**Kick-off: solar animal robot kit**

A school-supplies catalogue house wants a solar powered robot kit for science lessons. It builds into three animals: a hippo that walks, a turtle that crawls and a sloth that travels hanging from a rail. All three must run at the same time. The buyer prints one price for the whole catalogue year, so our cost has to hold that long. The aim is €9 a kit, packed, at 50,000 kits a year.

Users are eight and older. They push the animals together without tools or glue and take them apart again. There are no batteries.

**Targets**
- Each animal runs on 1.5 V and 0.12 W from full sun.
- The slowest animal covers at least 5 mm/s on a smooth table.
- Each animal fits in 150 x 80 x 100 mm, limbs and solar panel included.
- The whole kit weighs under 200 g.
- The panel can be aimed at least 25 degrees to either side and stays where it is put.
- The sloth has at least 200 mm of free run. Its rail stands by itself on 450 x 200 mm of table.
- Children will hold a moving limb. The drive must take 22 mN·m at its output without damage.
- Children will also hold an animal by one end and press on the other. 10 N down on the nose or tail must break nothing.
- EN 71-1 applies. Use is indoors or on a dry playground.

**Our shop**

We mould plastics for toys and have a small assembly bench. The budget pays for six moulds. The bench does no soldering, so whatever needs it must arrive soldered.

Nothing in the kit has to mate with outside equipment. Please come back with a layout, the main numbers and an honest list of what is still unproven.

The designer's answer:

**What 0.12 W can move**

The power is fixed, so I start there. A bought epoxy panel of 38 x 30 mm catches 1.14 W in full sun (11.4 cm² at 100 mW/cm²) and needs 10.5 % efficiency to give 0.12 W. That is ordinary. It feeds 80 mA at 1.5 V.

A low-current solar motor 24 mm across would run on that, but it would fill nearly the whole height of a small gear case. I take a coreless motor of 6 x 12 mm, which gives about 0.056 mN·m at 8,000 rpm on 70 mA.

Limbs should turn about once in two seconds, so the reduction is large: 30/8 x 34/9 x 34/9 x 40/9 = 238 to 1. A worm would do it in fewer pieces. But if it pulls the train down to 40 %, the cranks get 0.056 x 238 x 0.4 = 5.3 mN·m, and I estimate that the hippo needs 6 to 7. Spur gears and one crown gear at an assumed 62 % give 8.2 mN·m at 34 rpm. The teeth are module 0.4. At module 0.5 every wheel would be a quarter larger, and the case with it.

**One box, three gaits**

Three different drives would use up the six moulds before any animal had a body. So all three animals get the same power unit, one each, which lets them run at the same time: a case of 60 x 22 x 28 mm with two axles 36 mm apart and a crank with a 6 mm throw on each end. What differs is how the cranks are set and what hangs on them.

I could drive one axle and couple the other with side bars. But a bar lies in line with its cranks twice a turn, and there it can't push the second crank past. Both axles are therefore geared. The crown gear drives two equal trains of three meshes, so both axles turn the same way.

The turtle and the sloth carry their limbs on side bars that ride on both crank pins of one side. Every limb stays upright and moves in a circle of 6 mm radius. One eye of each bar is a slot, which lets the two cranks be 10 degrees out of step without binding.

- **Turtle.** If left and right alternated, it would stand on two feet whose soles begin 17.9 mm from its centre line, and tip over onto a skid. So all four cranks are in step. The feet lift the body 3.7 mm, carry it forward and set it on two skids. The step is 2 x 6 x cos 22.5° = 11 mm. Lifting 41 g takes 0.40 N x 6 mm x cos 22.5° = 2.2 mN·m.
- **Sloth.** Here the sides do alternate, because all four hooks reach over the one rail in the middle. It gains 4 x 6 = 24 mm a turn. Its weight asks 0.45 N x 6 mm = 2.7 mN·m, and with friction I estimate 5.8.
- **Hippo.** Side bars would stand it on both left feet, then both right ones. It has to step with diagonal pairs, so each leg sits on its own crank pin and is steered at the knee by a 14.5 mm link to a post on the body. Two small feet would give only a line to stand on. Each foot is therefore a 33 mm rod across the leg, from 1.9 to 34.9 mm off the centre line, in soft sleeves for grip. The area between two diagonal rods then holds the middle of the body.

The sloth also limits the panel. Its hooks stand 36.8 mm apart, and the panel's tray, 32.4 mm wide, has to tilt between them. The tray turns on a pin in a mast, and an O-ring squeezed in the mast's eye holds it by friction. Wings on the mast stop it at 30 degrees each way.

**Bodies that push together**

Full shells would look rounder, but they need two large mouldings for each end of each animal. I use flat 2 mm plates on the centre plane, one in front of the case and one behind, with the faces moulded into them. That serves the mass, the moulds and the price.

The plates need something to hold on to. A cradle snaps under the case and offers a peg at each end, a 4 mm hexagon drawn out to 6.6 mm. With the case held and 10 N on the sloth's nose, 29.2 mm ahead of the peg, the torque is 292 N·mm. Taking the peg as an ellipse, the shear is 2 x 292 / (π x 3.3 x 2²) = 14 MPa, or 24 MPa equivalent, and I allow 28 for the hexagon's flat sides. ABS yields near 40. The hippo's nose is 42.7 mm ahead, which makes 28 x 42.7 / 29.2 = 41 MPa, too much. So two straps tie its front plate to the rear one round the mast, and both pegs share the load. The turtle would come to 31 MPa and gets the same straps.

The sloth needs them because a child may hold it by its tail and press on the nose. Without straps the rear peg, 98.8 mm from the load, would see 28 x 98.8 / 29.2 = 95 MPa and break. So its plates rise to the mast as well. The straps sit 35 mm above the pegs and keep the two plates from turning against each other, so one peg twists as far forward as the other twists back. The straps then take (988 + 292) / 2 = 640 N·mm, a pull of 18 N, and each peg is left with 988 - 640 = 348 N·mm, or 28 x 348 / 292 = 33 MPa. A narrow rear plate would bend and leave more to the front peg, so it is 10 to 14 mm wide below the tail.

For most of what a child fits, a round 3 mm peg goes into a six-sided socket where only two flats grip. The boss gives a little, so ordinary moulding scatter matters less than in a round hole. Cranks go on 2 mm hexagonal steel axles in the same way. Their sockets are blind, so no steel end is exposed while they are on. With a crank off, 2 mm of axle stands out of the case, so its ends are rounded to 0.3 mm. The socket's grip begins 0.3 mm sooner to make up for that.

**Materials and moulds**

At 50,000 kits every hard plastic piece is injection moulded. The gears are acetal. Those between the motor and the axles run, dry or lightly greased, on 1 mm steel pins; the axle gears have journals that run in the case. The other mouldings are ABS, clear for the case so that pupils see the train. The hippo's soft sleeves are cut from TPE tube. Apart from the bought motor, steel is kept to pins and axles, and there are no screws; both choices are for the price. I plan one mould each for clear ABS, white ABS, orange acetal and the white motor pinion, and two for the other ABS, frosted, smoky and grey, run one shade at a time.

The rail is one 4 mm aluminium rod with six bends. At each upright it is folded back on the table into a foot that reaches to both sides. Its ends are chamfered.

**Building without a soldering iron**

Motor and panel arrive already soldered to their two leads. Nothing can be threaded through a hole, so the slots for the leads are open to the case's seam and to the tray's edge.

The bench lays the left case half on a jig, stands five pins in it and drops in the gears. Two jig pins of 1.5 mm pass through 2 mm holes in the axle gears, 5 mm off their axes. That leaves each within 2.9 degrees, so the axles are about 6 degrees apart at most, inside what the bar's slot allows. Then come motor, mast, the other half, cradle, tray and panel. The case is pressed shut for good, so a failed unit is replaced whole. Children add plates, straps, cranks, limbs and caps, and pull them off again.

**Check against the memo**

- *1.5 V, 0.12 W:* met by the panel's rating. Torque is to be tested. The hippo's 6 to 7 mN·m against 8.2 is a thin margin. The sloth shades its own panel and has perhaps 6.7 against 5.8. Both need good sun.
- *5 mm/s:* the turtle is slowest, 11 mm x 0.56 turns/s = 6.2 mm/s. Met on paper, to be tested.
- *150 x 80 x 100 mm:* met. The hippo is the longest and widest, about 134 x 70 mm. The sloth is the tallest, about 88 mm with a hook raised.
- *200 g:* met, at an estimated 173 g: hippo 50, turtle 41, sloth 46 and rail 36 g.
- *Aim 25 degrees:* met, 30 each way. The ring's hold is to be tested.
- *Rail:* run and room met, 264 mm on 384 x 164 mm. Its stand is to be tested. If each upright had a foot to one side only, the line over which the rail would tip would pass within 1 mm of the sloth's middle at the rear end, and only the rail's own 24 g would hold it down. So each foot reaches 80 mm to both sides, which takes about 345 mm more rod. Rail and sloth weigh 0.80 N, and 0.80 x 80 / 100 = 0.6 N sideways at the rail's height tips them, so a harder knock can still upset it. If that happens in use, the feet must grow; 200 mm of table leaves room for 98 mm to each side. At the end the sloth runs against the upright, and its hooks slip on the rod or the motor stalls until a child lifts it back. A stalled motor gets no more than the panel's 90 mA.
- *22 mN·m:* 2.75 N on an axle gear's tooth gives 2.75 / (1.7 x 0.4 x 0.3) = 13 MPa, which acetal, yielding near 60 MPa, takes. The crank's small hexagonal seat is to be tested.
- *10 N on nose or tail:* to be tested. By the sums above the cradle's pegs stay under yield with the case held, and also with any animal held by one end: the pegs are 69.6 mm apart, so each takes 10 x 69.6 / 2 = 348 N·mm, and 33 MPa stands against 40. But the sums leave out the notch at a peg's root and the play in the straps' sockets, so the pegs' hold isn't shown until both are worked out. The plates' sockets, the cradle's catches and all three animals held by one end are to be tested.
- *No tools:* missed at the ends of the scatter, otherwise to be tested, and my main worry. I estimate 40 N to fit a crank, but 10 to 77 N over the scatter of moulding and wire, and the top is too stiff for a child of eight. A body plate may hold by as little as 1.4 N. Both fits must change so that a child can push on and pull off every crank and plate, yet each stays put in play; these forces, and the crank's hold at 22 mN·m on the rounded axle, have to be worked out.
- *EN 71-1:* to be tested.
- *Indoors or on a dry playground:* not shown. Window glass takes part of the sun, and the torque that this leaves the hippo and the sloth has to be worked out. Grit in the gears is to be tested.
- *Six moulds:* planned at six, to be confirmed with the toolmaker.
- *€9:* not costed. The shared power unit, flat plates, push fits and bought soldered leads serve it. The packed cost has to be worked out before release, from quotes that hold for the catalogue year.

The model that follows doesn't yet have the new crank and plate fits. We can't release it for moulds until they are in.

design.py (build123d, millimetres) builds the pieces and their assembly, and ends with product, the parts list, where each made piece names the folder of its shop programs. Its other words: bodies: what moves as one, the first standing still; joins: how the copies of a body hold; joints: a tree, each at 0 in the pose drawn; stops: copies that meet at the end of a range; loops: pins that close a linkage; couples: gears, screws, belts and cables; cables: drawn only; order: each copy with the way it comes from, and how far; show: about six seconds of the product at work; yearly: how many are made in a year; spec: the ratings, loads, sizes and flows of such a product; drives: what moves each axis; balances: it walks, flies, swims or balances. Part 1 of 2:

FILE: design.py
"""Solar power animal robot set: a hippo, a turtle and a sloth on its rail, each built round the same power unit."""
import math

from build123d import *


# Each animal has its own frame: x forward, y to its left, z up, the origin midway between the crank axles.
# Flat pieces are drawn in side view (X forward, Y up), with Z across the animal; moulds open along Z.

# Fits
DRAFT = 1
WALL = 1.2
LEAD_IN = 0.3
ROOT_R = 0.4  # inside corners
GAP = 0.2  # end play, and room between pieces that stand still
PEG_D = 3  # every peg, and the pivots of the hippo's links
PEG_L, LIMB_PEG_L = 3, 3.3
PEG_PITCH = 6  # pegs stand in pairs, so that nothing turns on them
# What a child fits: a round peg is gripped by two of a socket's six flats, and the boss goes oval between them; 12 N for a cap, 30 N for a pair of pegs
GRIP, GRIP_PLAY, GRIP_LAND, GRIP_R = 0.08, 0.05, 2, 1
PRESS = 0.06  # on all six flats, for what the works fit for good: the axles in their gears, the case's dowels and the panel's hinge pin
KEY_GRIP, KEY_RELIEF = 0.07, 0.2  # a hexagon is gripped by two crowned flats and guided by the other four, and its corners stand free
KEY_LAND = 2  # only the far end of its socket grips
EYE_PLAY = 0.25
EYE_D = PEG_D + EYE_PLAY

# Gear train, module 0.4: 30/8 x 34/9 x 34/9 x 40/9 = 238 to 1, tooth counts
MODULE = 0.4
PRESSURE_ANGLE = 20
MOTOR_TEETH, CROWN_TEETH, PINION_TEETH, WHEEL_TEETH, AXLE_TEETH = 8, 30, 9, 34, 40
# Tooth forms in modules: shift, addendum, dedendum, thinning. The wheels are shifted back by as much as their pinions forward, and give the backlash.
# Their teeth are tall: the contact ratio is still 1.13 when the load has taken up the play of bores and pins, 0.15 in all
MOTOR_FORM, PINION_FORM, WHEEL_FORM = (0.4, 0.8, 1.25, 0.1), (0.5, 0.9, 1.5, 0), (-0.5, 1.2, 1.25, 0.2)
CENTRES = MODULE * (PINION_TEETH + WHEEL_TEETH) / 2
AXLE_CENTRES = MODULE * (PINION_TEETH + AXLE_TEETH) / 2
FOLD = 10.5  # from the front axle to the front first gear, whose boss must clear the axle's wheel
WHEEL_T = 1.7
LEVEL = 2.3  # from one wheel's plane to the next
FIRST_LEVEL = -0.8
PINION_L = LEVEL
COLLAR_D, BACK_COLLAR, FRONT_COLLAR = 2.7, 3, 0.7  # they keep the case's bosses clear of the neighbouring wheels
GEAR_PIN_D, GEAR_PIN_L, GEAR_BORE = 1, 14, 1.1
PIN_ROOM = 0.35  # at each end: a pin may be 0.5 longer than its size
BACK_PLAY, FRONT_PLAY = 0.1, 0.2
GATE_NOTCH_W, GATE_NOTCH = 0.9, 0.15  # the scar of a gear's pin gate lies sunk in its front end
CROWN_D, CROWN_HUB_D = 13.4, 3.2
CROWN_HUB_END, CROWN_BACK, CROWN_ROOT, CROWN_TIP, CROWN_END = -5.4, -3.3, -2.2, -1.36, 1.2  # from the motor's axis
CROWN_TOOTH = [(5.65, 0.62, 0.22), (6, 0.94, 0.28), (6.6, 1.12, 0.2)]  # radius, width at the root, width at the tip
AXLE_X = 18
AXLE_AF, AXLE_L = 2, 26  # hexagon wire, drawn to h9
AXLE_END_R = 0.3  # an end stands bare when its crank is off
AXLE_LAND = 6  # the middle of the gear's hub holds the axle, so that it stays when a crank is pulled off
AXLE_HUB_D, JOURNAL_D, JOURNAL_END = 5, 3.9, 8.6  # the hub runs from bearing to bearing, with a shoulder and a journal at each end
# While the gears go in, two jig pins of 1.5 stand through the case and the axle wheels; they leave the axles within 6 degrees of each other
TIMING_R, TIMING_CASE_D, TIMING_WHEEL_D = 5, 1.6, 2
PIN_Z = -7.4  # of the two middle gear pins

# Motor, shaft down over the crown gear, sizes
MOTOR_D, MOTOR_L, MOTOR_CAP = 6, 12, 0.4
MOTOR_X, MOTOR_Z = CENTRES / 2, 0.1
SHAFT_D, SHAFT_OUT, SHAFT_IN = 0.8, 2.5, 9
MOTOR_NOSE_D, MOTOR_NOSE_L = 2.2, 0.3
MOTOR_PINION_L, MOTOR_PINION_AF = 2, SHAFT_D - 0.05
LEAD_D, LEAD_X, LEAD_Y = 0.6, 4.6, 1.2

# Gear case
CASE_X, CASE_TOP, CASE_BOTTOM, CASE_Y = 30, 10, -18, 11
CASE_TOP_R, CASE_FRONT_R, CASE_REAR_R, CASE_EDGE_R = 9, 4, 6, 1
TURRET_X, TURRET_TOP, TURRET_Y = 9.5, 14, 5.5
PIN_BOSS_D, BOSS_CORE_D = 3.4, 1.7
RING_D, RING_BORE, RING_H, TIMING_RING_D = 4.4, 2.4, 0.3, 3.6
BEARING_D, BEARING_BORE, BEARING_IN, BEARING_OUT, BEARING_RECESS_D = 7.4, 4.05, 6.3, 8.3, 5
DOWELS = [(-25, -12.5), (-5, 5.5), (27.8, -2.6)]
DOWEL_D, DOWEL_L, DOWEL_BOSS_D, SLIM_BOSS_D = 2, 4, 4, 2.6  # the front dowel stands on a slim boss, between two wheels
MOTOR_RIB_T, MOTOR_RIB_TOP = 1, 7.5
MOTOR_TOE_Y, MOTOR_SILL_Y, MOTOR_PINCH = 2.3, 4, 0.08
TURRET_WINDOW_W, TURRET_WINDOW_Z = 3, 10.2
LEAD_SLOT_MOUTH, LEAD_SLOT_END = 1, 0.55  # open to the seam, so a soldered lead is laid in; it wedges at the far end, and a pull doesn't reach the motor
CATCH_X, CATCH_Z, CATCH_W, CATCH_H = 15, -14.4, 3.4, 1.4

# Cranks
THROW = 6
CRANK_D, CRANK_T, CRANK_Y = 20, 1, 11.6
CRANK_HUB_D, CRANK_HUB_H, CRANK_HUB_BACK = 4.7, 2.5, CRANK_Y - JOURNAL_END
CRANK_RIB_W, CRANK_SPINE_W, CRANK_NECK_W, CRANK_RIB_H, CRANK_NIB = 1.5, 2.4, 4.2, 2, 0.6
CRANK_BOSS_D, CRANK_BOSS_H, CRANK_CORE_D = 6, 3.6, 3.2
CRANK_PIN_D, CRANK_PIN_CORE_D = 4, 1.5
CRANK_EYE_D = CRANK_PIN_D + EYE_PLAY
LIMB_Y, LIMB_HUB_L = CRANK_Y + CRANK_BOSS_H + GAP, 4
CAP_Y = LIMB_Y + LIMB_HUB_L + GAP
CAP_DEPTH = 2.5  # in both kinds of cap, so that either leaves a joint its end play
CAP_D, CAP_H, CAP_RIM_D, CAP_RIM_H = 5.5, 3.9, 6.2, 1.2
SMALL_CAP_D, SMALL_CAP_H = 5.3, 3.5

# Solar panel and its mount; the tray is drawn about its hinge
PANEL_L, PANEL_W, PANEL_T, PANEL_EDGE_R = 38, 30, 2, 1.4
GRID_LINES, GRID_PITCH, GRID_L, GRID_W, GRID_T = 12, 2, 31, 0.3, 0.1
SOLDER_Y, SOLDER_D = 11, 3
TRAY_SLOT_W = 1.2
PAD_L, PAD_W, PAD_T, PAD_R, PAD_X = 10, 24, 0.5, 1, 13
TRAY_UNDER, TRAY_RIM, TRAY_RIM_H, TRAY_PLAY, TRAY_R = 3.8, 1.05, 1.1, 0.3, 1
TRAY_LUG_T, TRAY_LUG_R, TRAY_LUG_ROOT = 2, 2.8, 8
PANEL_Z = TRAY_UNDER + WALL + PAD_T
HINGE_Z, MAST_CHIN = 25.5, 3.5
O_RING_CORD, O_RING_SQUEEZE, O_RING_ROOM = 1, 0.2, 1.3  # an O-ring between the hinge pin and the mast keeps the tilt
WING_L, WING_T = 3.5, 1.5  # the tray lands on a wing at each end of its tilt
MAST_L, MAST_T, MAST_NECK, MAST_FOOT, MAST_FOOT_T, MAST_PLAY = 6, 3.8, 3, 8, 1.8, 0.1
HINGE_L = MAST_L + 2 * (GAP + TRAY_LUG_T)
HINGE_HEAD_D, HINGE_HEAD_H = 5, 1.2
TILT, TILT_LIMIT = 15, 30

# Cradle, straps and body plates
CRADLE_T, CRADLE_WALL, CRADLE_WALL_H, CRADLE_PLAY, CRADLE_CORNER = 1.6, 1, 2.6, 0.05, 5
# A slot frees the wall from the floor under each catch. It is this length of wall that bows and twists, by 1 % at 4 N, and not the short catch
BARB, CATCH_LEAN, CATCH_SPAN = 0.5, 0.08, 16
SKID_Y, SKID_L, SKID_T, SKID_H = 8, 50, 1.2, 2  # the turtle's belly: two skids that reach below its body plates
GATE_HOLE_D = 5  # clears the gates under the case
LUG_X, LUG_T, LUG_D, LUG_ROOT_X, LUG_GUSSET_X = 34.8, 3.2, 6.4, 25, 28.2
LUG_AF, LUG_STRETCH, LUG_BLEND = 4, 2, 0.25  # with the straps, each long hexagon sees 33 MPa at 10 N on the nose of a sloth held by its tail
PLATE_T, RELIEF = 2, 0.5
PLATE_BOSS_L, PLATE_BOSS_H = 9, 2.5
HINGE_ROOM_X, HINGE_ROOM_Z = 7.5, 22
GATE_ROOM = 0.7  # between the mast and the plates' gated edges
STRAP_X, STRAP_Z, STRAP_BOSS_D, STRAP_BOSS_H, STRAP_W, STRAP_BOW = 8.3, 17, 5.5, 4.3, 4.8, 3.4
STRAP_BACK = (MAST_T - PLATE_T) / 2 + MAST_PLAY

# Hippo
HIPPO_CRANK = -53  # the right front crank, from forward toward up
POST_X, POST_Z = 35, 9
POST_FLANGE_D, POST_FLANGE_H, POST_D, POST_CORE_D = 7, 4.5, 5.8, 2.8
LINK_L, LINK_T, LINK_W, LINK_KNEE_D, LINK_RIM, LINK_RECESS = 14.5, 2, 7.4, 8.8, 1, 0.5
KNEE, FOOT = 21.5, (10, -35.5)  # from the crank pin
LEG_EYE_D, LEG_KNEE_D, LEG_RIM_T, LEG_RIM_W, LEG_WEB = 7.4, 8, 3, 1.1, 1.4
LEG_INNER = [(-1.5, -2.5), (7, -16), (7.2, -34.5)]
LEG_OUTER = [(12.8, -35.5), (25, -1)]
LEG_SADDLE = [(18.5, 0), (11, -5.5), (2.5, 1.5)]
LEG_WINDOW, LEG_WINDOW_R = [(8.5, -10.3), (17, -10.3), (12, -22.5)], 0.9
ROD_D, SLEEVE_D, ANKLE_L = 4, 6.5, 8
ANKLE_LAND, ANKLE_PLAY = 3, 0.1  # only the middle of the ankle grips its rod
ROD_OUT, ROD_IN = 17.5, 15.5  # from the leg; left and right rods pass each other even when a leg leans in its play
SLEEVE_BORE = 3.7  # stretched onto the rod
SLEEVE_L, INNER_SLEEVE_L = ROD_OUT - ANKLE_L / 2, ROD_IN - ANKLE_L / 2
HIPPO_BACK = [(0, 25), (14, 24.5), (23.5, 23.5), (27, 24.5), (28.5, 30)]
HIPPO_BROW = [(28.5, 30), (31, 35), (35, 38), (42.5, 38.5), (47.5, 36.5), (51, 32.5), (52.5, 27.5)]
HIPPO_SNOUT = [(52.5, 27.5), (59, 29.5), (65, 29), (70, 27), (75, 22.5), (77.5, 15.5), (77, 9), (73, 2.5), (66, -0.5), (59, -0.5)]
HIPPO_JAW = [(59, -0.5), (61, -4), (60, -8), (56.5, -10), (49.5, -8.5), (46.5, -10), (43, -14), (37.5, -18.5), (30, -20.5)]
HIPPO_MOUTH = [[(47.5, 9.5), (53, 3.5), (58.5, -0.5)], [(58.5, -0.5), (60, -3.5), (60, -6.5)], [(60, -6.5), (52, -3.5), (47.5, 9.5)]]
HIPPO_KNOBS = [((28.5, 33.5), 2.6), ((39.5, 38.5), 2.6), ((72, 24.5), 3.4)]  # two ears and the far nostril
HIPPO_TUSKS, HIPPO_TUSK = [((63.8, -1.5), 0), ((75.2, 3.4), 45)], (3.6, 4.4)
HIPPO_NOSTRIL = [(62.2, 19.2), (63, 24.2), (67, 21)]
HIPPO_EYES, HIPPO_EYE = [(46, 28.5), (49.7, 29.3)], (1.5, 2.5)
HIPPO_RUMP = [(0, 25), (-20, 25.5), (-32.5, 24.5), (-39, 23), (-46, 19)]
HIPPO_TAIL = [[(-46, 19), (-52, 17.5), (-56.5, 14.5)], [(-56.5, 14.5), (-56.2, 13.6), (-55.3, 13.6)], [(-55.3, 13.6), (-52, 14.8), (-49, 14.5)]]
HIPPO_HAUNCH = [(-49, 14.5), (-51, 10.5), (-52, 5), (-50.5, -2), (-46, -10), (-38, -18), (-30, -20.5)]
THIN_T, LINE_W, PUPIL_D = 1.2, 1, 1.4

# Side bars of turtle and sloth
BAR_OFFSET, BAR_W, BAR_T, BAR_EYE_D, BAR_PAD_W, BAR_PAD_H = 10, 5.4, 2, 7, 5.8, 5
BAR_SLOT = 1.6  # one eye is a slot: the two geared cranks may be 10 degrees out of step without binding the bar
OUTER_Y = LIMB_Y + BAR_PAD_H

# Turtle
TURTLE_CRANK = -63  # all four in step: the feet lift it 3.7 mm and set it on its skids 11 mm further on
PAW_TOP, PAW_BOTTOM, PAW_TOP_W, PAW_BOTTOM_W, PAW_R, PAW_EDGE_R = 6, -7.8, 10.5, 15, 1.5, 0.6
SOLE_L, SOLE_T, SOLE_IN, SOLE_OUT = 18.5, 1.5, 2.5, 4.2
TURTLE_FRONT = [
    [(0, 26), (14.5, 23), (25, 16.5), (31.5, 10), (39.5, 3.8)], [(39.5, 3.8), (39.8, 2), (36.5, -3)],
    [(36.5, -3), (38.5, -4.5), (41, -3), (43, 0.5), (44.5, 4.5), (44, 7), (42, 11), (42.8, 13.5), (45, 14)],
    [(45, 14), (46.5, 18.5), (50, 21.5), (52, 24.5), (54.5, 24), (56.5, 22.5)],
    [(56.5, 22.5), (59, 23), (61, 21.5), (64, 20), (66, 16.5), (67.5, 10.5), (66.5, 6.5), (64.5, 4.5)],
    [(64.5, 4.5), (61, 6.8), (57.2, 6.2)], [(57.2, 6.2), (59.3, 3.2), (57, 0.5), (53, -1)],
    [(53, -1), (52, -6.5), (50, -12), (45.5, -16.8), (39.5, -19.7), (30, -21)]]
TURTLE_REAR = [
    [(0, 26), (-13, 24), (-23.5, 18), (-29, 12), (-36, 3.5), (-43, -4)], [(-43, -4), (-43.3, -6.5), (-39, -8.3)], [(-39, -8.3), (-38.3, -9.3), (-38.5, -10.5)],
    [(-38.5, -10.5), (-43, -11.5), (-47.5, -15.5), (-48, -19), (-45, -20.3), (-38.5, -20.7), (-30, -21)]]
TURTLE_EYE_AT, TURTLE_EYE, TURTLE_PUPIL, TURTLE_NOSTRIL = (53, 18), (2.6, 4), (52.8, 17.2), (61.5, 15)
TURTLE_MOUTH = [[(56.5, 5.6), (51, 6.2), (46.5, 11)], [(46.5, 11), (49.5, 4.2), (55, 1.2)], [(55, 1.2), (57.6, 3), (56.5, 5.6)]]
TURTLE_TONGUE = [(51.2, 4.2), (53.2, 4.4), (54.4, 2.2)]
TURTLE_CREASES = [[(48.2, 12.8), (47.2, 13.8), (46, 14.5)], [(51.8, -0.8), (50, -0.1), (48.5, 1.5)]]

# Sloth and its rail
SLOTH_CRANK = -83  # the left cranks; the right ones stand opposite
ARM_BASE_D, ARM_W, ARM_WAIST, ARM_PEG_Y, ARM_TOP, ARM_BOSS_D = 13.2, 7.2, 13, 20.5, 26.5, 5.4
HOOK_W, HOOK_T, HOOK_HEEL, HOOK_RISE, HOOK_SLOPE, HOOK_TIP, HOOK_R = 5.6, 2, 3, 20, 26, 12, 1
SLOTH_FRONT = [[(30, -19), (38.5, -16.5), (45.5, -14), (53, -13), (59, -9), (63, -2), (64, 4.5), (62, 11.5), (57, 16.5), (49.5, 19), (42.5, 16.5), (36.5, 14.5), (28.5, 15.8), (19, 19), (9, 21), (0, 21.5)]]
SLOTH_REAR = [[(0, 21.5), (-9, 21), (-19, 18.5), (-27, 14.8), (-33.5, 10), (-38, 6.5), (-42.5, 4.5), (-45, 5)], [(-45, 5), (-45.9, 4.6), (-46, 3.5)],
              [(-46, 3.5), (-44, -0.5), (-43.5, -6.5), (-42.5, -11), (-39.5, -16), (-30, -19)]]
SLOTH_FACE = [(49.5, 17.8), (41.5, 14.3), (37.3, 7.5), (37.3, -0.5), (41, -5.5), (49.5, -9), (56, -9.3), (61, -4.5), (62.6, 4), (59, 12.8)]
SLOTH_EYES, SLOTH_EYE_D = [(56.8, 5), (45.2, 9.6)], 2.6
SLOTH_PATCHES = [[[(58.9, 5.6), (56.2, 7.1), (54.7, 4.4)], [(54.7, 4.4), (56.8, -0.2), (57.3, -5.2)], [(58, -5.3), (59.4, 0), (58.9, 5.6)]],
                 [[(45.4, 7.4), (47.4, 10), (44.4, 11.7)], [(44.4, 11.7), (40.2, 8.4), (38.4, 3.4)], [(39.1, 3.1), (41.8, 6.2), (45.4, 7.4)]]]
SLOTH_SMILE = [[(54.3, -2.7), (47.3, -4), (43, 2)], [(43.7, 2.2), (47.9, -2.3), (54.1, -2)]]
SLOTH_NOSE_AT, SLOTH_NOSE_D, SLOTH_NOSTRILS, SLOTH_NOSTRIL_D = (50, 3), 6.4, [(51.2, 2.4), (48.8, 3.6)], 1.2
RAIL_D, RAIL_FRONT, RAIL_R, RAIL_CHAMFER = 4, 78, 11, 0.5
RAIL_REAR = -302  # a run of 11 crank turns, or 20 seconds
SLOTH_REACH = (49, 67)  # from its middle to a leg of the rail that its tail or its nose has come to; nothing stops it there, and it is lifted back by hand
SLOTH_TRAVEL = [RAIL_REAR + SLOTH_REACH[0], RAIL_FRONT - SLOTH_REACH[1]]
RAIL_FOOT = 80  # each foot reaches so far to both sides; the rod is folded back on the floor

TURTLE_AT, TURTLE_HEADING = (125, 36), 233
SLOTH_AT, SLOTH_HEADING = (41, 178.5, 50), 229


def polar(length, angle, start=(0, 0)):
    return start[0] + length * math.cos(math.radians(angle)), start[1] + length * math.sin(math.radians(angle))


def bearing(a, b):
    return math.degrees(math.atan2(b[1] - a[1], b[0] - a[0]))


def apex(a, from_a, b, from_b, hand):
    """The point at the given distances from a and b, to the left (1) or right (-1) of the line from a to b."""
    base = math.dist(a, b)
    return polar(from_a, bearing(a, b) + hand * math.degrees(math.acos((from_a**2 + base**2 - from_b**2) / (2 * from_a * base))), a)


# The crown drives two equal trains of three meshes, so both axles turn the same way; the front train folds back under its axle.
FRONT_AXLE, REAR_AXLE = (AXLE_X, 0), (-AXLE_X, 0)
CROWN_AT = (MOTOR_X, PIN_Z)
REAR_FIRST = (MOTOR_X - CENTRES, PIN_Z)
REAR_SECOND = apex(REAR_FIRST, CENTRES, REAR_AXLE, AXLE_CENTRES, 1)
FRONT_FIRST = apex(CROWN_AT, CENTRES, FRONT_AXLE, FOLD, -1)
FRONT_SECOND = apex(FRONT_FIRST, CENTRES, FRONT_AXLE, AXLE_CENTRES, -1)
COMPOUNDS = [(FRONT_SECOND, FIRST_LEVEL + LEVEL), (FRONT_FIRST, FIRST_LEVEL), (REAR_FIRST, FIRST_LEVEL), (REAR_SECOND, FIRST_LEVEL + LEVEL)]
AXLE_LEVEL = FIRST_LEVEL + 2 * LEVEL
TIMING_HOLES = [(x + TIMING_R, z) for x, z in (FRONT_AXLE, REAR_AXLE)]
GEAR_ENDS = [(CROWN_AT, CROWN_HUB_END, CROWN_END)] + [(at, level - BACK_COLLAR, level + WHEEL_T + PINION_L + FRONT_COLLAR) for at, level in COMPOUNDS]
# For each gear pin: its place, the faces of its left and right boss, and its right end, all measured to the right of the seam
GEAR_SEATS = [(at, left - BACK_PLAY, right + FRONT_PLAY, (left + right + GEAR_PIN_L) / 2) for at, left, right in GEAR_ENDS]
HOOK_APEX = HOOK_RISE + OUTER_Y * math.tan(math.radians(HOOK_SLOPE))
RAIL_Z = (SLOTH_AT[2] + polar(THROW, SLOTH_CRANK)[1] + BAR_OFFSET + ARM_PEG_Y + HOOK_APEX
          - (HOOK_T + RAIL_D / 2) / math.cos(math.radians(HOOK_SLOPE)))


# Shared features

def toothed(teeth, form):
    """An involute spur gear with round roots and a tooth on +X."""
    shift, addendum, dedendum, thinning = form
    pressure = math.radians(PRESSURE_ANGLE)
    pitch_r = MODULE * teeth / 2
    base_r, tip_r, root_r = pitch_r * math.cos(pressure), pitch_r + MODULE * (shift + addendum), pitch_r + MODULE * (shift - dedendum)
    thickness = MODULE * (math.pi / 2 + 2 * shift * math.tan(pressure) - thinning)
    flank = []
    for share in (0, 0.15, 0.5, 1):
        r = base_r + share * (tip_r - base_r)
        roll = math.acos(base_r / r)
        flank.append((r, math.degrees(thickness / (2 * pitch_r) + math.tan(pressure) - pressure - math.tan(roll) + roll)))
    step = 360 / teeth
    with BuildSketch() as gear:
        with BuildLine():
            for k in range(teeth):
                rising, falling = ([polar(r, k * step + way * half) for r, half in flank] for way in (-1, 1))
                Spline(rising)
                Line(rising[-1], falling[-1])
                Spline(falling)
                ThreePointArc(falling[0], polar(root_r, (k + 0.5) * step), polar(base_r, (k + 1) * step - flank[0][1]))
        make_face()
    return gear.sketch


def outline(curves):
    """A face inside a chain of corners (one point), lines (two), arcs (three) and splines; straight lines close what lies between them."""
    with BuildSketch() as shape:
        with BuildLine():
            for curve, following in zip(curves, curves[1:] + curves[:1]):
                if len(curve) == 2:
                    Line(*curve)
                elif len(curve) == 3:
                    ThreePointArc(*curve)
                elif len(curve) > 3:
                    Spline(curve)
                if curve[-1] != following[0]:
                    Line(curve[-1], following[0])
        make_face()
    face = shape.face()
    return face if face.normal_at().Z > 0 else -face


def stroke(points):
    """A round-ended line through three points, for the faces."""
    with BuildSketch() as line:
        SlotArc(Edge.make_three_point_arc(*points), LINE_W)
    return line.sketch


def stud(d, length, taper=0, lead_in=0):
    """A round peg or boss on +Z, or the pin that forms a hole."""
    tip = d / 2 - length * math.tan(math.radians(taper))
    end = [(tip, length - lead_in), (tip - lead_in, length)] if lead_in else [(tip, length)]
    with BuildPart() as peg:
        with BuildSketch(Plane.XZ):
            Polygon((0, 0), (d / 2, 0), *end, (0, length), align=None)
        revolve(axis=Axis.Z)
    return peg.part


def socket(d, depth, both_ends=False, taper=0):
    """The room of a hole on +Z, with a lead-in at its mouth. A tapered one has its size at the far end."""
    end = [(d / 2, depth - LEAD_IN), (d / 2 + LEAD_IN, depth)] if both_ends else [(d / 2, depth)]
    mouth = d / 2 + depth * math.tan(math.radians(taper))
    with BuildPart() as room:
        with BuildSketch(Plane.XZ):
            Polygon((0, 0), (mouth + LEAD_IN, 0), (mouth, LEAD_IN), *end, (0, depth), align=None)
        revolve(axis=Axis.Z)
    return room.part


def hex_socket(across, depth):
    """The room of a hexagonal hole on +Z, a corner on +X, with a lead-in at its mouth."""
    with BuildPart() as room:
        for z, flare in ((0, 2 * LEAD_IN), (LEAD_IN, 0), (depth, 0)):
            with BuildSketch(Plane.XY.offset(z)):
                RegularPolygon((across + flare) / 2, 6, major_radius=False)
        loft(ruled=True)
    return room.part


def grip_section(d, flare=0):
    """The hole for a round peg of this size: a hexagon with round corners, one on +X. The two flats that lie along X grip the peg, and the others guide it."""
    with BuildSketch() as hole:
        RegularPolygon((d + GRIP_PLAY + flare) / 2, 6, major_radius=False)
        Rectangle(2 * d, d - GRIP + flare, mode=Mode.INTERSECT)
        fillet(hole.vertices(), GRIP_R + flare / 2)
    return hole.face()


def grip_socket(depth):
    """The room of a push fit for a peg, on +Z: a lead-in, a taper, and the lands at its far end."""
    with BuildPart() as room:
        loft([Pos(0, 0, z) * grip_section(PEG_D, flare) for z, flare in ((0, 2 * LEAD_IN), (LEAD_IN, GRIP), (depth - GRIP_LAND, 0), (depth, 0))], ruled=True)
    return room.part


def hexagon(across, stretch=0):
    """The corners of a hexagon of this size across flats, one on +X, drawn out along X by stretch."""
    return [(x + math.copysign(stretch / 2, x), y) for x, y in (polar(across / math.sqrt(3), 60 * k) for k in range(6))]


def key_section(across, stretch=0):
    """The hole for such a hexagon. The two flats that lie along X grip it, and the others guide it."""
    corners, lands = hexagon(across + KEY_RELIEF, stretch), [hexagon(across + fit, stretch) for fit in (GRIP_PLAY, GRIP_PLAY, -KEY_GRIP) * 2]
    return outline([[corners[k - 1], tuple((a + b) / 2 for a, b in zip(land[k - 1], land[k])), corners[k]] for k, land in enumerate(lands)])


def key_socket(across, depth, stretch=0, land=KEY_LAND):
    """The room of a push fit on +Z that carries torque, with a lead-in and a slip fit at its mouth."""
    flares = (0, 2 * LEAD_IN), (LEAD_IN, 2 * KEY_GRIP), (depth - land, 0), (depth, 0)
    with BuildPart() as room:
        loft([Pos(0, 0, z) * key_section(across + flare, stretch) for z, flare in flares], ruled=True)
    return room.part


def gate_notch(z, angle=0):
    """The room of the notch in a gear's end at height z, from its bore outward at that angle."""
    with BuildPart() as notch:
        with Locations(Location((0, 0, z), (0, 0, angle))):
            Box(COLLAR_D, GATE_NOTCH_W, GATE_NOTCH, align=(Align.MIN, Align.CENTER, Align.MAX))
    return notch.part


def up(x, y, z):
    return Location((x, y, z))


def down(x, y, z):
    return Location((x, y, z), (180, 0, 0))


# Power unit

def case_outline(grow=0):
    x, top, bottom = CASE_X + grow, CASE_TOP + grow, CASE_BOTTOM - grow
    with BuildSketch() as shape:
        Polygon((-x, bottom), (x, bottom), (x, top), (-x, top), align=None)
        for corner, radius in (((x, top), CASE_TOP_R), ((-x, top), CASE_TOP_R), ((x, bottom), CASE_FRONT_R), ((-x, bottom), CASE_REAR_R)):
            fillet(shape.vertices().sort_by_distance((*corner, 0))[0], radius + grow)
    return shape.sketch


def turret_outline(grow=0):
    with BuildSketch() as shape:
        with Locations((0, TURRET_TOP + grow)):
            Rectangle(2 * (TURRET_X + grow), TURRET_TOP - CASE_TOP + 2 * WALL, align=(Align.CENTER, Align.MAX))
    return shape.sketch


def case_half(right):
    """Half of the gear case, its seam on Z = 0. The right one has the dowels and the sill that the motor stands on."""
    floor = CASE_Y - WALL
    with BuildPart() as room:
        extrude(case_outline(-WALL), floor, taper=DRAFT)
        fillet(room.edges().group_by(Axis.Z)[-1], ROOT_R)
    with BuildPart() as half:
        extrude(case_outline(), CASE_Y, taper=DRAFT)
        fillet(half.edges().group_by(Axis.Z)[-1], CASE_EDGE_R)
        extrude(turret_outline(), TURRET_Y, taper=DRAFT)
        add(room.part, mode=Mode.SUBTRACT)
        extrude(turret_outline(-WALL), TURRET_Y - WALL, taper=DRAFT, mode=Mode.SUBTRACT)

        # blind bosses for the gear pins, each as long as its gear leaves room for; the long ones are cored from outside
        for at, left_face, right_face, pin_end in GEAR_SEATS:
            face, reach = (right_face, pin_end) if right else (-left_face, GEAR_PIN_L - pin_end)
            depth = reach + PIN_ROOM - face
            with Locations(down(*at, floor)):
                add(stud(PIN_BOSS_D, floor - face, DRAFT))
            with Locations(up(*at, face)):
                add(socket(GEAR_PIN_D + 0.05, depth), mode=Mode.SUBTRACT)
            if face + depth + WALL < floor:
                with Locations(down(*at, CASE_Y)):
                    add(stud(BOSS_CORE_D, CASE_Y - face - depth - WALL, DRAFT), mode=Mode.SUBTRACT)
        with BuildSketch(Plane.XY.offset(CASE_Y)):
            with Locations(CROWN_AT, REAR_FIRST):
                Circle(RING_D / 2)
                Circle(RING_BORE / 2, mode=Mode.SUBTRACT)
            with Locations(TIMING_HOLES[1]):
                Circle(TIMING_RING_D / 2)
        extrude(amount=RING_H)

        # bearings for the axle gears' journals, recessed for the crank hubs; holes for the timing pins
        with Locations(down(*FRONT_AXLE, floor), down(*REAR_AXLE, floor)):
            add(stud(BEARING_D, floor - BEARING_IN, DRAFT))
        with Locations(down(*FRONT_AXLE, CASE_Y), down(*REAR_AXLE, CASE_Y)):
            add(stud(BEARING_RECESS_D + GAP, CASE_Y - BEARING_OUT, DRAFT), mode=Mode.SUBTRACT)
            add(stud(BEARING_BORE, CASE_Y - BEARING_IN), mode=Mode.SUBTRACT)
        with Locations(*[up(*at, floor) for at in TIMING_HOLES]):
            add(stud(TIMING_CASE_D, WALL + RING_H), mode=Mode.SUBTRACT)

        # motor cradle: a rib on each flank springs onto the can and keeps it from turning; a third stands behind it, and a sill joins them below
        pitch, bottom = MOTOR_D - MOTOR_PINCH + MOTOR_RIB_T, MOTOR_Z - MOTOR_RIB_T
        sill = MOTOR_TOE_Y if right else MOTOR_SILL_Y  # the left one clears the crown gear
        with BuildSketch(Plane.XY):
            with Locations((MOTOR_X, MOTOR_RIB_TOP)), GridLocations(pitch, 0, 2, 1):
                Rectangle(MOTOR_RIB_T, MOTOR_RIB_TOP - bottom, align=(Align.CENTER, Align.MAX))
        extrude(amount=floor, taper=-DRAFT / 2)
        with BuildSketch(Plane.XY.offset(MOTOR_D / 2)):
            with Locations((MOTOR_X, MOTOR_RIB_TOP)):
                Rectangle(MOTOR_RIB_T, MOTOR_RIB_TOP - MOTOR_Z, align=(Align.CENTER, Align.MAX))
        extrude(amount=floor - MOTOR_D / 2, taper=-DRAFT / 2)
        with BuildSketch(Plane.XY.offset(sill)):
            with Locations((MOTOR_X, MOTOR_Z)):
                Rectangle(pitch, MOTOR_RIB_T, align=(Align.CENTER, Align.MAX))
        extrude(amount=floor - sill, taper=-DRAFT / 2)

        # dowels and their sockets
        if right:
            with Locations(*[down(*at, floor) for at in DOWELS[:2]]):
                add(stud(DOWEL_BOSS_D, floor, DRAFT / 2))
            with Locations(*[down(*at, CASE_Y) for at in DOWELS[:2]]):
                add(stud(BOSS_CORE_D, CASE_Y - 2 * WALL, DRAFT), mode=Mode.SUBTRACT)
            with Locations(down(*DOWELS[2], floor)):
                add(stud(SLIM_BOSS_D, floor, DRAFT / 2))
            with Locations(*[down(*at, 0) for at in DOWELS]):
                add(stud(DOWEL_D, DOWEL_L, lead_in=LEAD_IN))
        else:
            with Locations(*[down(*at, floor) for at in DOWELS]):
                add(stud(DOWEL_BOSS_D, floor, DRAFT / 2))
            with Locations(*DOWELS):
                add(hex_socket(DOWEL_D - PRESS, DOWEL_L + GAP), mode=Mode.SUBTRACT)
                add(stud(BOSS_CORE_D, floor - WALL, DRAFT), mode=Mode.SUBTRACT)

        # notch for the mast, slot for a lead in the turret's roof and a window under it, windows for the cradle's catches
        with Locations((0, TURRET_TOP, 0)):
            Box(MAST_L + 2 * MAST_PLAY, 2 * WALL + GAP, MAST_NECK + 2 * MAST_PLAY, mode=Mode.SUBTRACT)
        with BuildSketch(Plane.XZ.offset(-TURRET_TOP)):
            with Locations((LEAD_X, 0)):
                Polygon((-LEAD_SLOT_MOUTH / 2, 0), (LEAD_SLOT_MOUTH / 2, 0), (LEAD_SLOT_END / 2, TURRET_Y), (-LEAD_SLOT_END / 2, TURRET_Y), align=None)
        extrude(amount=WALL + GAP, mode=Mode.SUBTRACT)
        with BuildSketch(Plane.XY.offset(TURRET_Y)):
            with Locations((LEAD_X, TURRET_WINDOW_Z)):
                Rectangle(TURRET_WINDOW_W, TURRET_TOP - WALL - GAP / 2 - TURRET_WINDOW_Z, align=(Align.CENTER, Align.MIN))
        extrude(amount=-WALL - GAP, mode=Mode.SUBTRACT)
        with Locations((CATCH_X, CATCH_Z, CASE_Y), (-CATCH_X, CATCH_Z, CASE_Y)):
            Box(CATCH_W + GAP, CATCH_H + GAP, 2 * WALL + GAP, align=(Align.CENTER, Align.MIN, Align.CENTER), mode=Mode.SUBTRACT)
        if not right:
            mirror(about=Plane.XY, mode=Mode.REPLACE)
    return half.part


def make_right_case():
    return case_half(right=True)


def make_left_case():
    return case_half(right=False)


def make_motor():
    with BuildPart() as can:
        Cylinder(MOTOR_D / 2, MOTOR_L, align=(Align.CENTER, Align.CENTER, Align.MIN))
        fillet(can.edges().group_by(Axis.Z)[0], 0.2)
        with Locations(down(0, 0, 0)):
            add(stud(MOTOR_NOSE_D, MOTOR_NOSE_L))
        with Locations(down(0, 0, MOTOR_L)):
            add(stud(MOTOR_D - 1, MOTOR_CAP), mode=Mode.SUBTRACT)  # the brush cap lies inside the rolled rim
        Cylinder(SHAFT_D / 2 + 0.03, 2 * (SHAFT_IN + 0.1), mode=Mode.SUBTRACT)
    return can.part


def make_motor_shaft():
    with BuildPart() as shaft:
        with Locations(down(0, 0, SHAFT_IN)):
            add(stud(SHAFT_D, SHAFT_IN + SHAFT_OUT, lead_in=0.1))
    return shaft.part


def make_motor_pinion():
    with BuildPart() as pinion:
        extrude(toothed(MOTOR_TEETH, MOTOR_FORM), MOTOR_PINION_L)
        with Locations(down(0, 0, MOTOR_PINION_L)):
            add(hex_socket(MOTOR_PINION_AF, MOTOR_PINION_L), mode=Mode.SUBTRACT)
    return pinion.part


def make_crown_gear():
    with BuildPart() as tooth:
        for radius, root_w, tip_w in CROWN_TOOTH:
            with BuildSketch(Plane.YZ.offset(radius)):
                Polygon((-root_w / 2, CROWN_ROOT), (root_w / 2, CROWN_ROOT), (tip_w / 2, CROWN_TIP), (-tip_w / 2, CROWN_TIP), align=None)
        loft(ruled=True)
    with BuildPart() as crown:
        with Locations(down(0, 0, CROWN_ROOT)):
            add(stud(CROWN_D, CROWN_ROOT - CROWN_BACK, DRAFT))
            add(stud(CROWN_HUB_D, CROWN_ROOT - CROWN_HUB_END, DRAFT))
        with PolarLocations(0, CROWN_TEETH):
            add(tooth.part)
        with BuildSketch(Plane.XY.offset(CROWN_ROOT)):
            add(toothed(PINION_TEETH, PINION_FORM))
        extrude(amount=CROWN_END - CROWN_ROOT)
        with Locations((0, 0, CROWN_HUB_END)):
            add(socket(GEAR_BORE, CROWN_END - CROWN_HUB_END), mode=Mode.SUBTRACT)
        add(gate_notch(CROWN_END), mode=Mode.SUBTRACT)
    return crown.part


def make_compound_gear():
    with BuildPart() as gear:
        extrude(toothed(WHEEL_TEETH, WHEEL_FORM), WHEEL_T)
        extrude(toothed(PINION_TEETH, PINION_FORM), WHEEL_T + PINION_L)
        with Locations(down(0, 0, 0)):
            add(stud(COLLAR_D, BACK_COLLAR))
        with Locations((0, 0, WHEEL_T + PINION_L)):
            add(stud(COLLAR_D, FRONT_COLLAR))
        Hole(GEAR_BORE / 2)
        add(gate_notch(WHEEL_T + PINION_L + FRONT_COLLAR), mode=Mode.SUBTRACT)
    return gear.part


def make_axle_gear():
    """Its journals run in the case, its shoulders take the push and pull on a crank, and the cranks stop on its ends. The timing hole lies over a corner of the hexagon."""
    shoulder, mouth = BEARING_IN - GAP, 2 * (JOURNAL_END - AXLE_LAND / 2) * math.tan(math.radians(DRAFT / 2))
    with BuildPart() as gear:
        extrude(toothed(AXLE_TEETH, WHEEL_FORM), WHEEL_T)
        add(stud(AXLE_HUB_D, shoulder - AXLE_LEVEL))
        add(stud(JOURNAL_D, JOURNAL_END - AXLE_LEVEL, lead_in=LEAD_IN))
        with Locations(down(0, 0, 0)):
            add(stud(AXLE_HUB_D, shoulder + AXLE_LEVEL, DRAFT / 2))
            add(stud(JOURNAL_D, JOURNAL_END + AXLE_LEVEL, lead_in=LEAD_IN))
        for way, flares in ((-1, [(JOURNAL_END - LEAD_IN, mouth), (JOURNAL_END, mouth + 2 * LEAD_IN)]), (1, [(JOURNAL_END, mouth)])):
            for depth, flare in [(0, 0), (AXLE_LAND / 2, 0), *flares]:
                with BuildSketch(Plane.XY.offset(way * depth - AXLE_LEVEL)):
                    Polygon(*hexagon(AXLE_AF - PRESS + flare), align=None)
            loft(ruled=True, mode=Mode.SUBTRACT)
        with Locations((TIMING_R, 0, 0)):
            Hole(TIMING_WHEEL_D / 2)
        add(gate_notch(JOURNAL_END - AXLE_LEVEL, 90), mode=Mode.SUBTRACT)
    return gear.part


def make_gear_pin():
    with BuildPart() as pin:
        Cylinder(GEAR_PIN_D / 2, GEAR_PIN_L, align=(Align.CENTER, Align.CENTER, Align.MIN))
        chamfer(pin.edges().filter_by(GeomType.CIRCLE), GEAR_PIN_D / 10)
    return pin.part


def make_axle():
    with BuildPart() as axle:
        with BuildSketch():
            RegularPolygon(AXLE_AF / 2, 6, major_radius=False)
        extrude(amount=AXLE_L / 2, both=True)
        fillet(axle.edges().group_by(Axis.Z)[0] + axle.edges().group_by(Axis.Z)[-1], AXLE_END_R)
    return axle.part


def make_crank():
    """A disc with a cross of ribs; its pin is on +X. Its hub stops on the axle gear's end, so two cranks can't be pushed on to pinch the case."""
    with BuildPart() as crank:
        add(stud(CRANK_D, CRANK_T, DRAFT))
        with BuildSketch():
            Rectangle(CRANK_RIB_W, CRANK_D + 2 * CRANK_NIB)
            Rectangle(CRANK_D / 2 - LEAD_IN, CRANK_SPINE_W, align=(Align.MAX, Align.CENTER))
        extrude(amount=CRANK_RIB_H, taper=3 * DRAFT)
        with BuildSketch():
            Rectangle(THROW, CRANK_NECK_W, align=(Align.MIN, Align.CENTER))
        extrude(amount=CRANK_HUB_H, taper=3 * DRAFT)
        add(stud(CRANK_HUB_D, CRANK_HUB_H, DRAFT))
        with Locations(down(0, 0, 0)):
            add(stud(CRANK_HUB_D, CRANK_HUB_BACK, DRAFT))
        with Locations((THROW, 0, 0)):
            add(stud(CRANK_BOSS_D, CRANK_BOSS_H, DRAFT))
            add(stud(CRANK_PIN_D, CAP_Y - CRANK_Y, lead_in=LEAD_IN))
            add(stud(PEG_D, CAP_Y + CAP_DEPTH - CRANK_Y, lead_in=LEAD_IN))
        fillet(crank.edges().filter_by(GeomType.CIRCLE).filter_by_position(Axis.Z, CRANK_BOSS_H - GAP, CRANK_BOSS_H + GAP).sort_by(SortBy.RADIUS)[0], ROOT_R)
        with Locations((THROW, 0, 0)):
            add(stud(CRANK_CORE_D, CRANK_BOSS_H - WALL, DRAFT), mode=Mode.SUBTRACT)
            add(stud(CRANK_PIN_CORE_D, CAP_Y - CRANK_Y - WALL, DRAFT), mode=Mode.SUBTRACT)
        with Locations((0, 0, -CRANK_HUB_BACK)):
            add(key_socket(AXLE_AF, AXLE_L / 2 + GAP - JOURNAL_END, land=KEY_LAND + AXLE_END_R), mode=Mode.SUBTRACT)
    return crank.part


def make_crank_cap():
    """It is pushed on until the pin meets its floor, which sets the limb's end play, and is pulled off by its rim."""
    with BuildPart() as cap:
        with Locations((0, 0, CAP_H - CAP_RIM_H)):
            add(stud(CAP_RIM_D, CAP_RIM_H, DRAFT))
        fillet(cap.edges().group_by(Axis.Z)[-1], 0.5)
        add(stud(CAP_D, CAP_H - CAP_RIM_H, -DRAFT))
        add(grip_socket(CAP_DEPTH), mode=Mode.SUBTRACT)
    return cap.part


def make_small_cap():
    with BuildPart() as cap:
        add(stud(SMALL_CAP_D, SMALL_CAP_H, DRAFT))
        fillet(cap.edges().group_by(Axis.Z)[-1], 0.5)
        add(grip_socket(CAP_DEPTH), mode=Mode.SUBTRACT)
    return cap.part


def make_mast():
    """Drawn from the front. Its neck lies in the turret's notch and holds the motor down; its foot lies under the roof, behind the motor."""
    neck_bottom, neck_top, motor_top = TURRET_TOP - WALL - MAST_PLAY, TURRET_TOP, MOTOR_Z + MOTOR_L + MAST_PLAY
    foot = neck_bottom - MAST_FOOT_T
    roof = polar(TRAY_UNDER, 90 - TILT_LIMIT, (0, HINGE_Z))
    wing = polar(WING_L, -TILT_LIMIT, roof)
    flank = [(MAST_FOOT / 2, foot), (MAST_FOOT / 2, neck_bottom), (MAST_NECK / 2, neck_bottom), (MAST_NECK / 2, neck_top), (MAST_T / 2, neck_top),
             (MAST_T / 2, HINGE_Z - MAST_CHIN), polar(WING_T, -90 - TILT_LIMIT, wing), wing, roof]
    with BuildPart() as mast:
        with BuildSketch():
            Polygon(*flank, *[(-x, y) for x, y in reversed(flank)], align=None)
        extrude(amount=MAST_L / 2, taper=DRAFT / 2)
        mirror(about=Plane.XY)
        with BuildSketch(Plane.XY.offset(MOTOR_X - MOTOR_D / 2 - GAP)):
            with Locations((0, neck_bottom)):
                Rectangle(2 * MAST_FOOT, 2 * MAST_FOOT_T, align=(Align.CENTER, Align.MAX))
            with Locations((0, motor_top)):
                Rectangle(MAST_NECK, MAST_FOOT_T, align=(Align.CENTER, Align.MIN), mode=Mode.SUBTRACT)
        extrude(amount=MAST_L, mode=Mode.SUBTRACT)
        with Locations((0, HINGE_Z, -MAST_L / 2)):
            add(socket(EYE_D, MAST_L, both_ends=True), mode=Mode.SUBTRACT)
            add(socket(PEG_D + 2 * (O_RING_CORD - O_RING_SQUEEZE), O_RING_ROOM), mode=Mode.SUBTRACT)
    return mast.part


def make_tray():
    """The hinge lies on the X axis; the leads, already soldered to the panel, are slipped through two slots into the holes in the floor."""
    floor = TRAY_UNDER + WALL
    lug = outline([[(TRAY_LUG_ROOT / 2, TRAY_UNDER)], [(-TRAY_LUG_ROOT / 2, TRAY_UNDER)], [polar(TRAY_LUG_R, 200), (0, -TRAY_LUG_R), polar(TRAY_LUG_R, -20)]])
    with BuildPart() as tray:
        with BuildSketch(Plane.YZ):
            add(lug)
        extrude(amount=HINGE_L / 2, both=True)
        with BuildSketch(Plane.XY.offset(TRAY_UNDER)):
            Rectangle(HINGE_L, 2 * TRAY_LUG_ROOT)
        extrude(amount=-TRAY_LUG_ROOT, taper=DRAFT / 2, mode=Mode.INTERSECT)
        with BuildSketch(Plane.XY.offset(TRAY_UNDER)):
            Rectangle(HINGE_L - 2 * TRAY_LUG_T, 2 * TRAY_LUG_ROOT)
        extrude(amount=-TRAY_LUG_ROOT, taper=-DRAFT / 2, mode=Mode.SUBTRACT)
        with Locations(Location((-HINGE_L / 2, 0, 0), (0, 90, 0))):
            add(hex_socket(PEG_D - PRESS, HINGE_L), mode=Mode.SUBTRACT)
        with BuildSketch(Plane.XY.offset(TRAY_UNDER)):
            RectangleRounded(PANEL_L + TRAY_PLAY + 2 * TRAY_RIM, PANEL_W + TRAY_PLAY + 2 * TRAY_RIM, TRAY_R)
        extrude(amount=WALL + TRAY_RIM_H, taper=DRAFT)
        with BuildSketch(Plane.XY.offset(floor)):
            Rectangle(PANEL_L + TRAY_PLAY, PANEL_W + TRAY_PLAY)
        extrude(amount=TRAY_RIM_H, taper=-DRAFT, mode=Mode.SUBTRACT)
        with Locations((0, SOLDER_Y, floor), (0, -SOLDER_Y, floor)):
            Hole(SOLDER_D / 2 + 0.5)
        with BuildSketch(Plane.XY.offset(TRAY_UNDER)):
            with PolarLocations(SOLDER_Y, 2, 90):
                Rectangle(SOLDER_Y, TRAY_SLOT_W, align=(Align.MIN, Align.CENTER))
        extrude(amount=WALL + TRAY_RIM_H, taper=-DRAFT, mode=Mode.SUBTRACT)
    return tray.part


def make_hinge_pin():
    """It is fast in the tray's lugs and turns in the mast's eye, against the O-ring's friction."""
    with BuildPart() as pin:
        add(stud(PEG_D, HINGE_L, lead_in=LEAD_IN))
        with Locations(down(0, 0, 0)):
            add(stud(HINGE_HEAD_D, HINGE_HEAD_H, DRAFT, LEAD_IN))
    return pin.part


def make_friction_ring():
    with BuildPart() as ring:
        Torus((PEG_D + O_RING_CORD) / 2, O_RING_CORD / 2)
    return ring.part


def make_panel_pad():
    with BuildPart() as pad:
        with BuildSketch():
            RectangleRounded(PAD_L, PAD_W, PAD_R)
        extrude(amount=PAD_T)
    return pad.part


def make_panel_grid():
    """The collector fingers on the cells and the two solder pads on the back."""
    with BuildPart() as grid:
        with Locations((0, 0, PANEL_T - GRID_T / 2)), GridLocations(0, GRID_PITCH, 1, GRID_LINES):
            Box(GRID_L, GRID_W, GRID_T)
        with Locations((0, SOLDER_Y, GRID_T / 2), (0, -SOLDER_Y, GRID_T / 2)):
            Cylinder(SOLDER_D / 2, GRID_T)
    return grid.part


def make_solar_panel():
    grid = make_panel_grid()
    with BuildPart() as panel:
        Box(PANEL_L, PANEL_W, PANEL_T, align=(Align.CENTER, Align.CENTER, Align.MIN))
        fillet(panel.edges().group_by(Axis.Z)[-1], PANEL_EDGE_R)
        add(grid, mode=Mode.SUBTRACT)
    return panel.part

# Pieces that the animals share

def make_cradle():
    """It snaps under the case once, serves all three animals, and carries the body plates on two long hexagonal pegs; its walls keep the case between the barbs.
    Z = 0 is its floor's top, Y the animal's left."""
    inside, barb = CASE_Y + CRADLE_PLAY, CASE_Y - BARB
    outside, ledge, top = inside + CRADLE_WALL, CATCH_Z - CASE_BOTTOM + CRADLE_PLAY, CATCH_Z - CASE_BOTTOM + CATCH_H
    with BuildPart() as catch:
        with BuildSketch(Plane.YZ):
            Polygon((inside, 0), (outside, 0), (outside - CATCH_LEAN, top), (inside, top),
                    (barb, ledge + 2 * GAP), (barb, ledge), (inside - CRADLE_PLAY, ledge), align=None)
        extrude(amount=CATCH_W / 2, both=True)
        with BuildSketch():
            Rectangle(CATCH_W, 4 * CASE_Y)
        extrude(amount=top, taper=DRAFT, mode=Mode.INTERSECT)
    with BuildPart() as side:
        with BuildSketch(Plane.YZ):
            Polygon((inside, 0), (outside, 0), (outside - CATCH_LEAN, top), (inside + CATCH_LEAN, top), align=None)
        extrude(amount=CASE_X, both=True)
        with BuildSketch(Plane.XZ) as figure:
            Trapezoid(2 * (CASE_X - CRADLE_CORNER), CRADLE_WALL_H, 90 - DRAFT, align=(Align.CENTER, Align.MIN))
            with GridLocations(2 * CATCH_X, 0, 2, 1):
                Trapezoid(CATCH_W, top, 90 - DRAFT, align=(Align.CENTER, Align.MIN))
            fillet(figure.vertices().filter_by_position(Axis.Y, CRADLE_WALL_H - GAP, CRADLE_WALL_H + GAP), 2 * ROOT_R)
        extrude(amount=-2 * CASE_Y, mode=Mode.INTERSECT)
        with GridLocations(2 * CATCH_X, 0, 2, 1):
            add(catch.part)
    with BuildPart() as cradle:
        with BuildSketch() as plan:
            Rectangle(2 * CASE_X, 2 * outside)
            chamfer(plan.vertices(), CRADLE_CORNER)
        extrude(amount=-CRADLE_T, taper=DRAFT)
        with Locations((0, 0, -CRADLE_T)):
            add(stud(GATE_HOLE_D, CRADLE_T, DRAFT), mode=Mode.SUBTRACT)
        with PolarLocations(0, 2):
            add(side.part)
        with BuildSketch():  # the mould reaches the barbs through these slots
            with GridLocations(2 * CATCH_X, 2 * inside - WALL, 2, 2):
                RectangleRounded(CATCH_SPAN, WALL, ROOT_R)
        extrude(amount=-CRADLE_T, mode=Mode.SUBTRACT)
        with BuildSketch(Plane.XY.offset(-CRADLE_T)):
            with GridLocations(0, 2 * SKID_Y, 1, 2):
                SlotOverall(SKID_L, SKID_T)
        extrude(amount=-SKID_H, taper=DRAFT)
        for way in (1, -1):
            nose = LUG_X + (PLATE_BOSS_L - LUG_D) / 2
            lug = [[(way * LUG_ROOT_X, 0)], [(way * LUG_GUSSET_X, 0)], [(way * (CASE_X + 2 * GAP), LUG_D / 2)],
                   [(way * nose, LUG_D / 2), (way * (nose + LUG_D / 2), 0), (way * nose, -LUG_D / 2)], [(way * (LUG_ROOT_X + LUG_D / 2), -LUG_D / 2)]]
            with BuildSketch(Plane.XZ.offset(-PLATE_T / 2)):
                add(outline(lug))
            extrude(amount=-LUG_T)
            for height, flare in ((0, 2 * LUG_BLEND), (LUG_BLEND, 0), (PLATE_T + PLATE_BOSS_H, 0)):
                with BuildSketch(Plane.XZ.offset(height - PLATE_T / 2)):
                    with Locations((way * LUG_X, 0)):
                        Polygon(*hexagon(LUG_AF + flare, LUG_STRETCH), align=None)
            loft(ruled=True)
    return cradle.part


def make_strap():
    """Two of them tie the front and rear body plates round the mast. Z = 0 lies on the plates."""
    with BuildPart() as strap:
        with BuildSketch(Plane.XZ):
            add(outline([[(-STRAP_X, STRAP_BACK)], [(STRAP_X, STRAP_BACK)], [(STRAP_X, STRAP_BACK + WALL), (0, STRAP_BOW), (-STRAP_X, STRAP_BACK + WALL)]]))
        extrude(amount=STRAP_W / 2, both=True)
        with GridLocations(2 * STRAP_X, 0, 2, 1):
            Cylinder(STRAP_BOSS_D / 2, STRAP_BACK, align=(Align.CENTER, Align.CENTER, Align.MIN))
            with Locations((0, 0, STRAP_BACK)):
                add(stud(STRAP_BOSS_D, STRAP_BOSS_H - STRAP_BACK, DRAFT, LEAD_IN))
            add(grip_socket(PEG_L + GAP), mode=Mode.SUBTRACT)
    return strap.part


def body_plate(curves, way, pegs=()):
    """The front (1) or rear (-1) half of a body: its outline less the power unit, a boss for the cradle's peg, and pegs on both faces."""
    with BuildPart() as plate:
        with BuildSketch():
            add(outline(curves + [[(way * CASE_X, 0)], [(curves[0][0][0], 0)]]))
            add(case_outline(GAP), mode=Mode.SUBTRACT)
            add(turret_outline(GAP), mode=Mode.SUBTRACT)
            Rectangle(2 * (CASE_X + GAP), 2 * CASE_X, align=(Align.CENTER, Align.MAX), mode=Mode.SUBTRACT)
            Rectangle(MAST_L + 2 * GATE_ROOM, 2 * HINGE_Z, mode=Mode.SUBTRACT)
            with Locations((0, HINGE_ROOM_Z)):
                Rectangle(2 * HINGE_ROOM_X, HINGE_Z, align=(Align.CENTER, Align.MIN), mode=Mode.SUBTRACT)
        extrude(amount=PLATE_T / 2, both=True)
        with BuildSketch() as boss:
            with Locations((way * LUG_X, CASE_BOTTOM)):
                SlotOverall(PLATE_BOSS_L, LUG_D)
        extrude(amount=PLATE_T / 2, both=True)
        extrude(Pos(0, 0, PLATE_T / 2) * boss.sketch, PLATE_BOSS_H, taper=DRAFT)
        with Locations((way * LUG_X, CASE_BOTTOM, -PLATE_T / 2)):
            add(key_socket(LUG_AF, PLATE_T + PLATE_BOSS_H, LUG_STRETCH), mode=Mode.SUBTRACT)
        for x, y in pegs:
            with Locations(up(way * x, y, PLATE_T / 2), down(way * x, y, -PLATE_T / 2)):
                add(stud(PEG_D, PEG_L, lead_in=LEAD_IN))
    return plate.part


def on_both_faces(figure, level, height):
    """A relief between level and level + height on each face of a body plate."""
    with BuildPart() as relief:
        for z in (level, -level - height):
            with BuildSketch(Plane.XY.offset(z)):
                add(figure)
            extrude(amount=height, dir=(0, 0, 1))
    return relief.part


STRAP_PEGS = [(STRAP_X, STRAP_Z)]
HIPPO_PEGS = STRAP_PEGS + [(POST_X, POST_Z), (POST_X, POST_Z - PEG_PITCH)]


# Hippo

def make_hippo_head():
    with BuildSketch() as thin:
        for at, radius in HIPPO_KNOBS:
            with Locations(at):
                Circle(radius)
        for at, angle in HIPPO_TUSKS:
            with Locations(at):
                RectangleRounded(*HIPPO_TUSK, 0.5, rotation=angle)
    with BuildSketch() as sunk:
        add(outline(HIPPO_MOUTH))
        with Locations(*HIPPO_EYES):
            Ellipse(*HIPPO_EYE)
            Circle(PUPIL_D / 2, mode=Mode.SUBTRACT)
    with BuildPart() as head:
        add(body_plate([HIPPO_BACK, HIPPO_BROW, HIPPO_SNOUT, HIPPO_JAW], 1, HIPPO_PEGS))
        extrude(thin.sketch, THIN_T / 2, both=True)
        add(on_both_faces(sunk.sketch, PLATE_T / 2 - RELIEF, RELIEF), mode=Mode.SUBTRACT)
        add(on_both_faces(stroke(HIPPO_NOSTRIL), PLATE_T / 2, RELIEF))
    return head.part


def make_hippo_rump():
    return body_plate([HIPPO_RUMP, *HIPPO_TAIL, HIPPO_HAUNCH], -1, HIPPO_PEGS)


def make_hippo_post():
    """Z = 0 lies on the body plate; the second socket is on +X."""
    shoulder = CAP_Y - GAP - PLATE_T / 2
    with BuildPart() as post:
        with BuildSketch():
            with Locations((PEG_PITCH / 2, 0)):
                SlotCenterToCenter(PEG_PITCH, POST_FLANGE_D)
        extrude(amount=POST_FLANGE_H, taper=DRAFT)
        fillet(post.edges().group_by(Axis.Z)[-1], 0.4)
        add(stud(POST_D, shoulder, DRAFT))
        add(stud(PEG_D, shoulder + LINK_T + 2 * GAP + CAP_DEPTH, lead_in=LEAD_IN))
        with Locations((0, 0), (PEG_PITCH, 0)):
            add(grip_socket(PEG_L + GAP), mode=Mode.SUBTRACT)
        add(stud(POST_CORE_D, shoulder - 2 * WALL, DRAFT), mode=Mode.SUBTRACT)
    return post.part


def make_hippo_link():
    """Its eye is on the origin and its knee pin on +X, pointing inward along +Z."""
    with BuildPart() as link:
        with BuildSketch():
            with Locations((LINK_L / 2, 0)):
                SlotCenterToCenter(LINK_L, LINK_W)
        extrude(amount=-LINK_T)
        with Locations(down(LINK_L, 0, 0)):
            add(stud(LINK_KNEE_D, LINK_T, DRAFT))
        with BuildSketch(Plane.XY.offset(-LINK_T)):
            with Locations((LINK_L / 2, 0)):
                Rectangle(LINK_L, LINK_W - 2 * LINK_RIM)
            Circle(LINK_W / 2 - LINK_RIM / 2, mode=Mode.SUBTRACT)
            with Locations((LINK_L, 0)):
                Circle(LINK_KNEE_D / 2 - LINK_RIM / 2, mode=Mode.SUBTRACT)
        extrude(amount=LINK_RECESS, mode=Mode.SUBTRACT)
        with Locations((LINK_L, 0, 0)):
            add(stud(PEG_D, LIMB_HUB_L + 2 * GAP + CAP_DEPTH, lead_in=LEAD_IN))
        with Locations(down(0, 0, 0)):
            add(socket(EYE_D, LINK_T), mode=Mode.SUBTRACT)
    return link.part
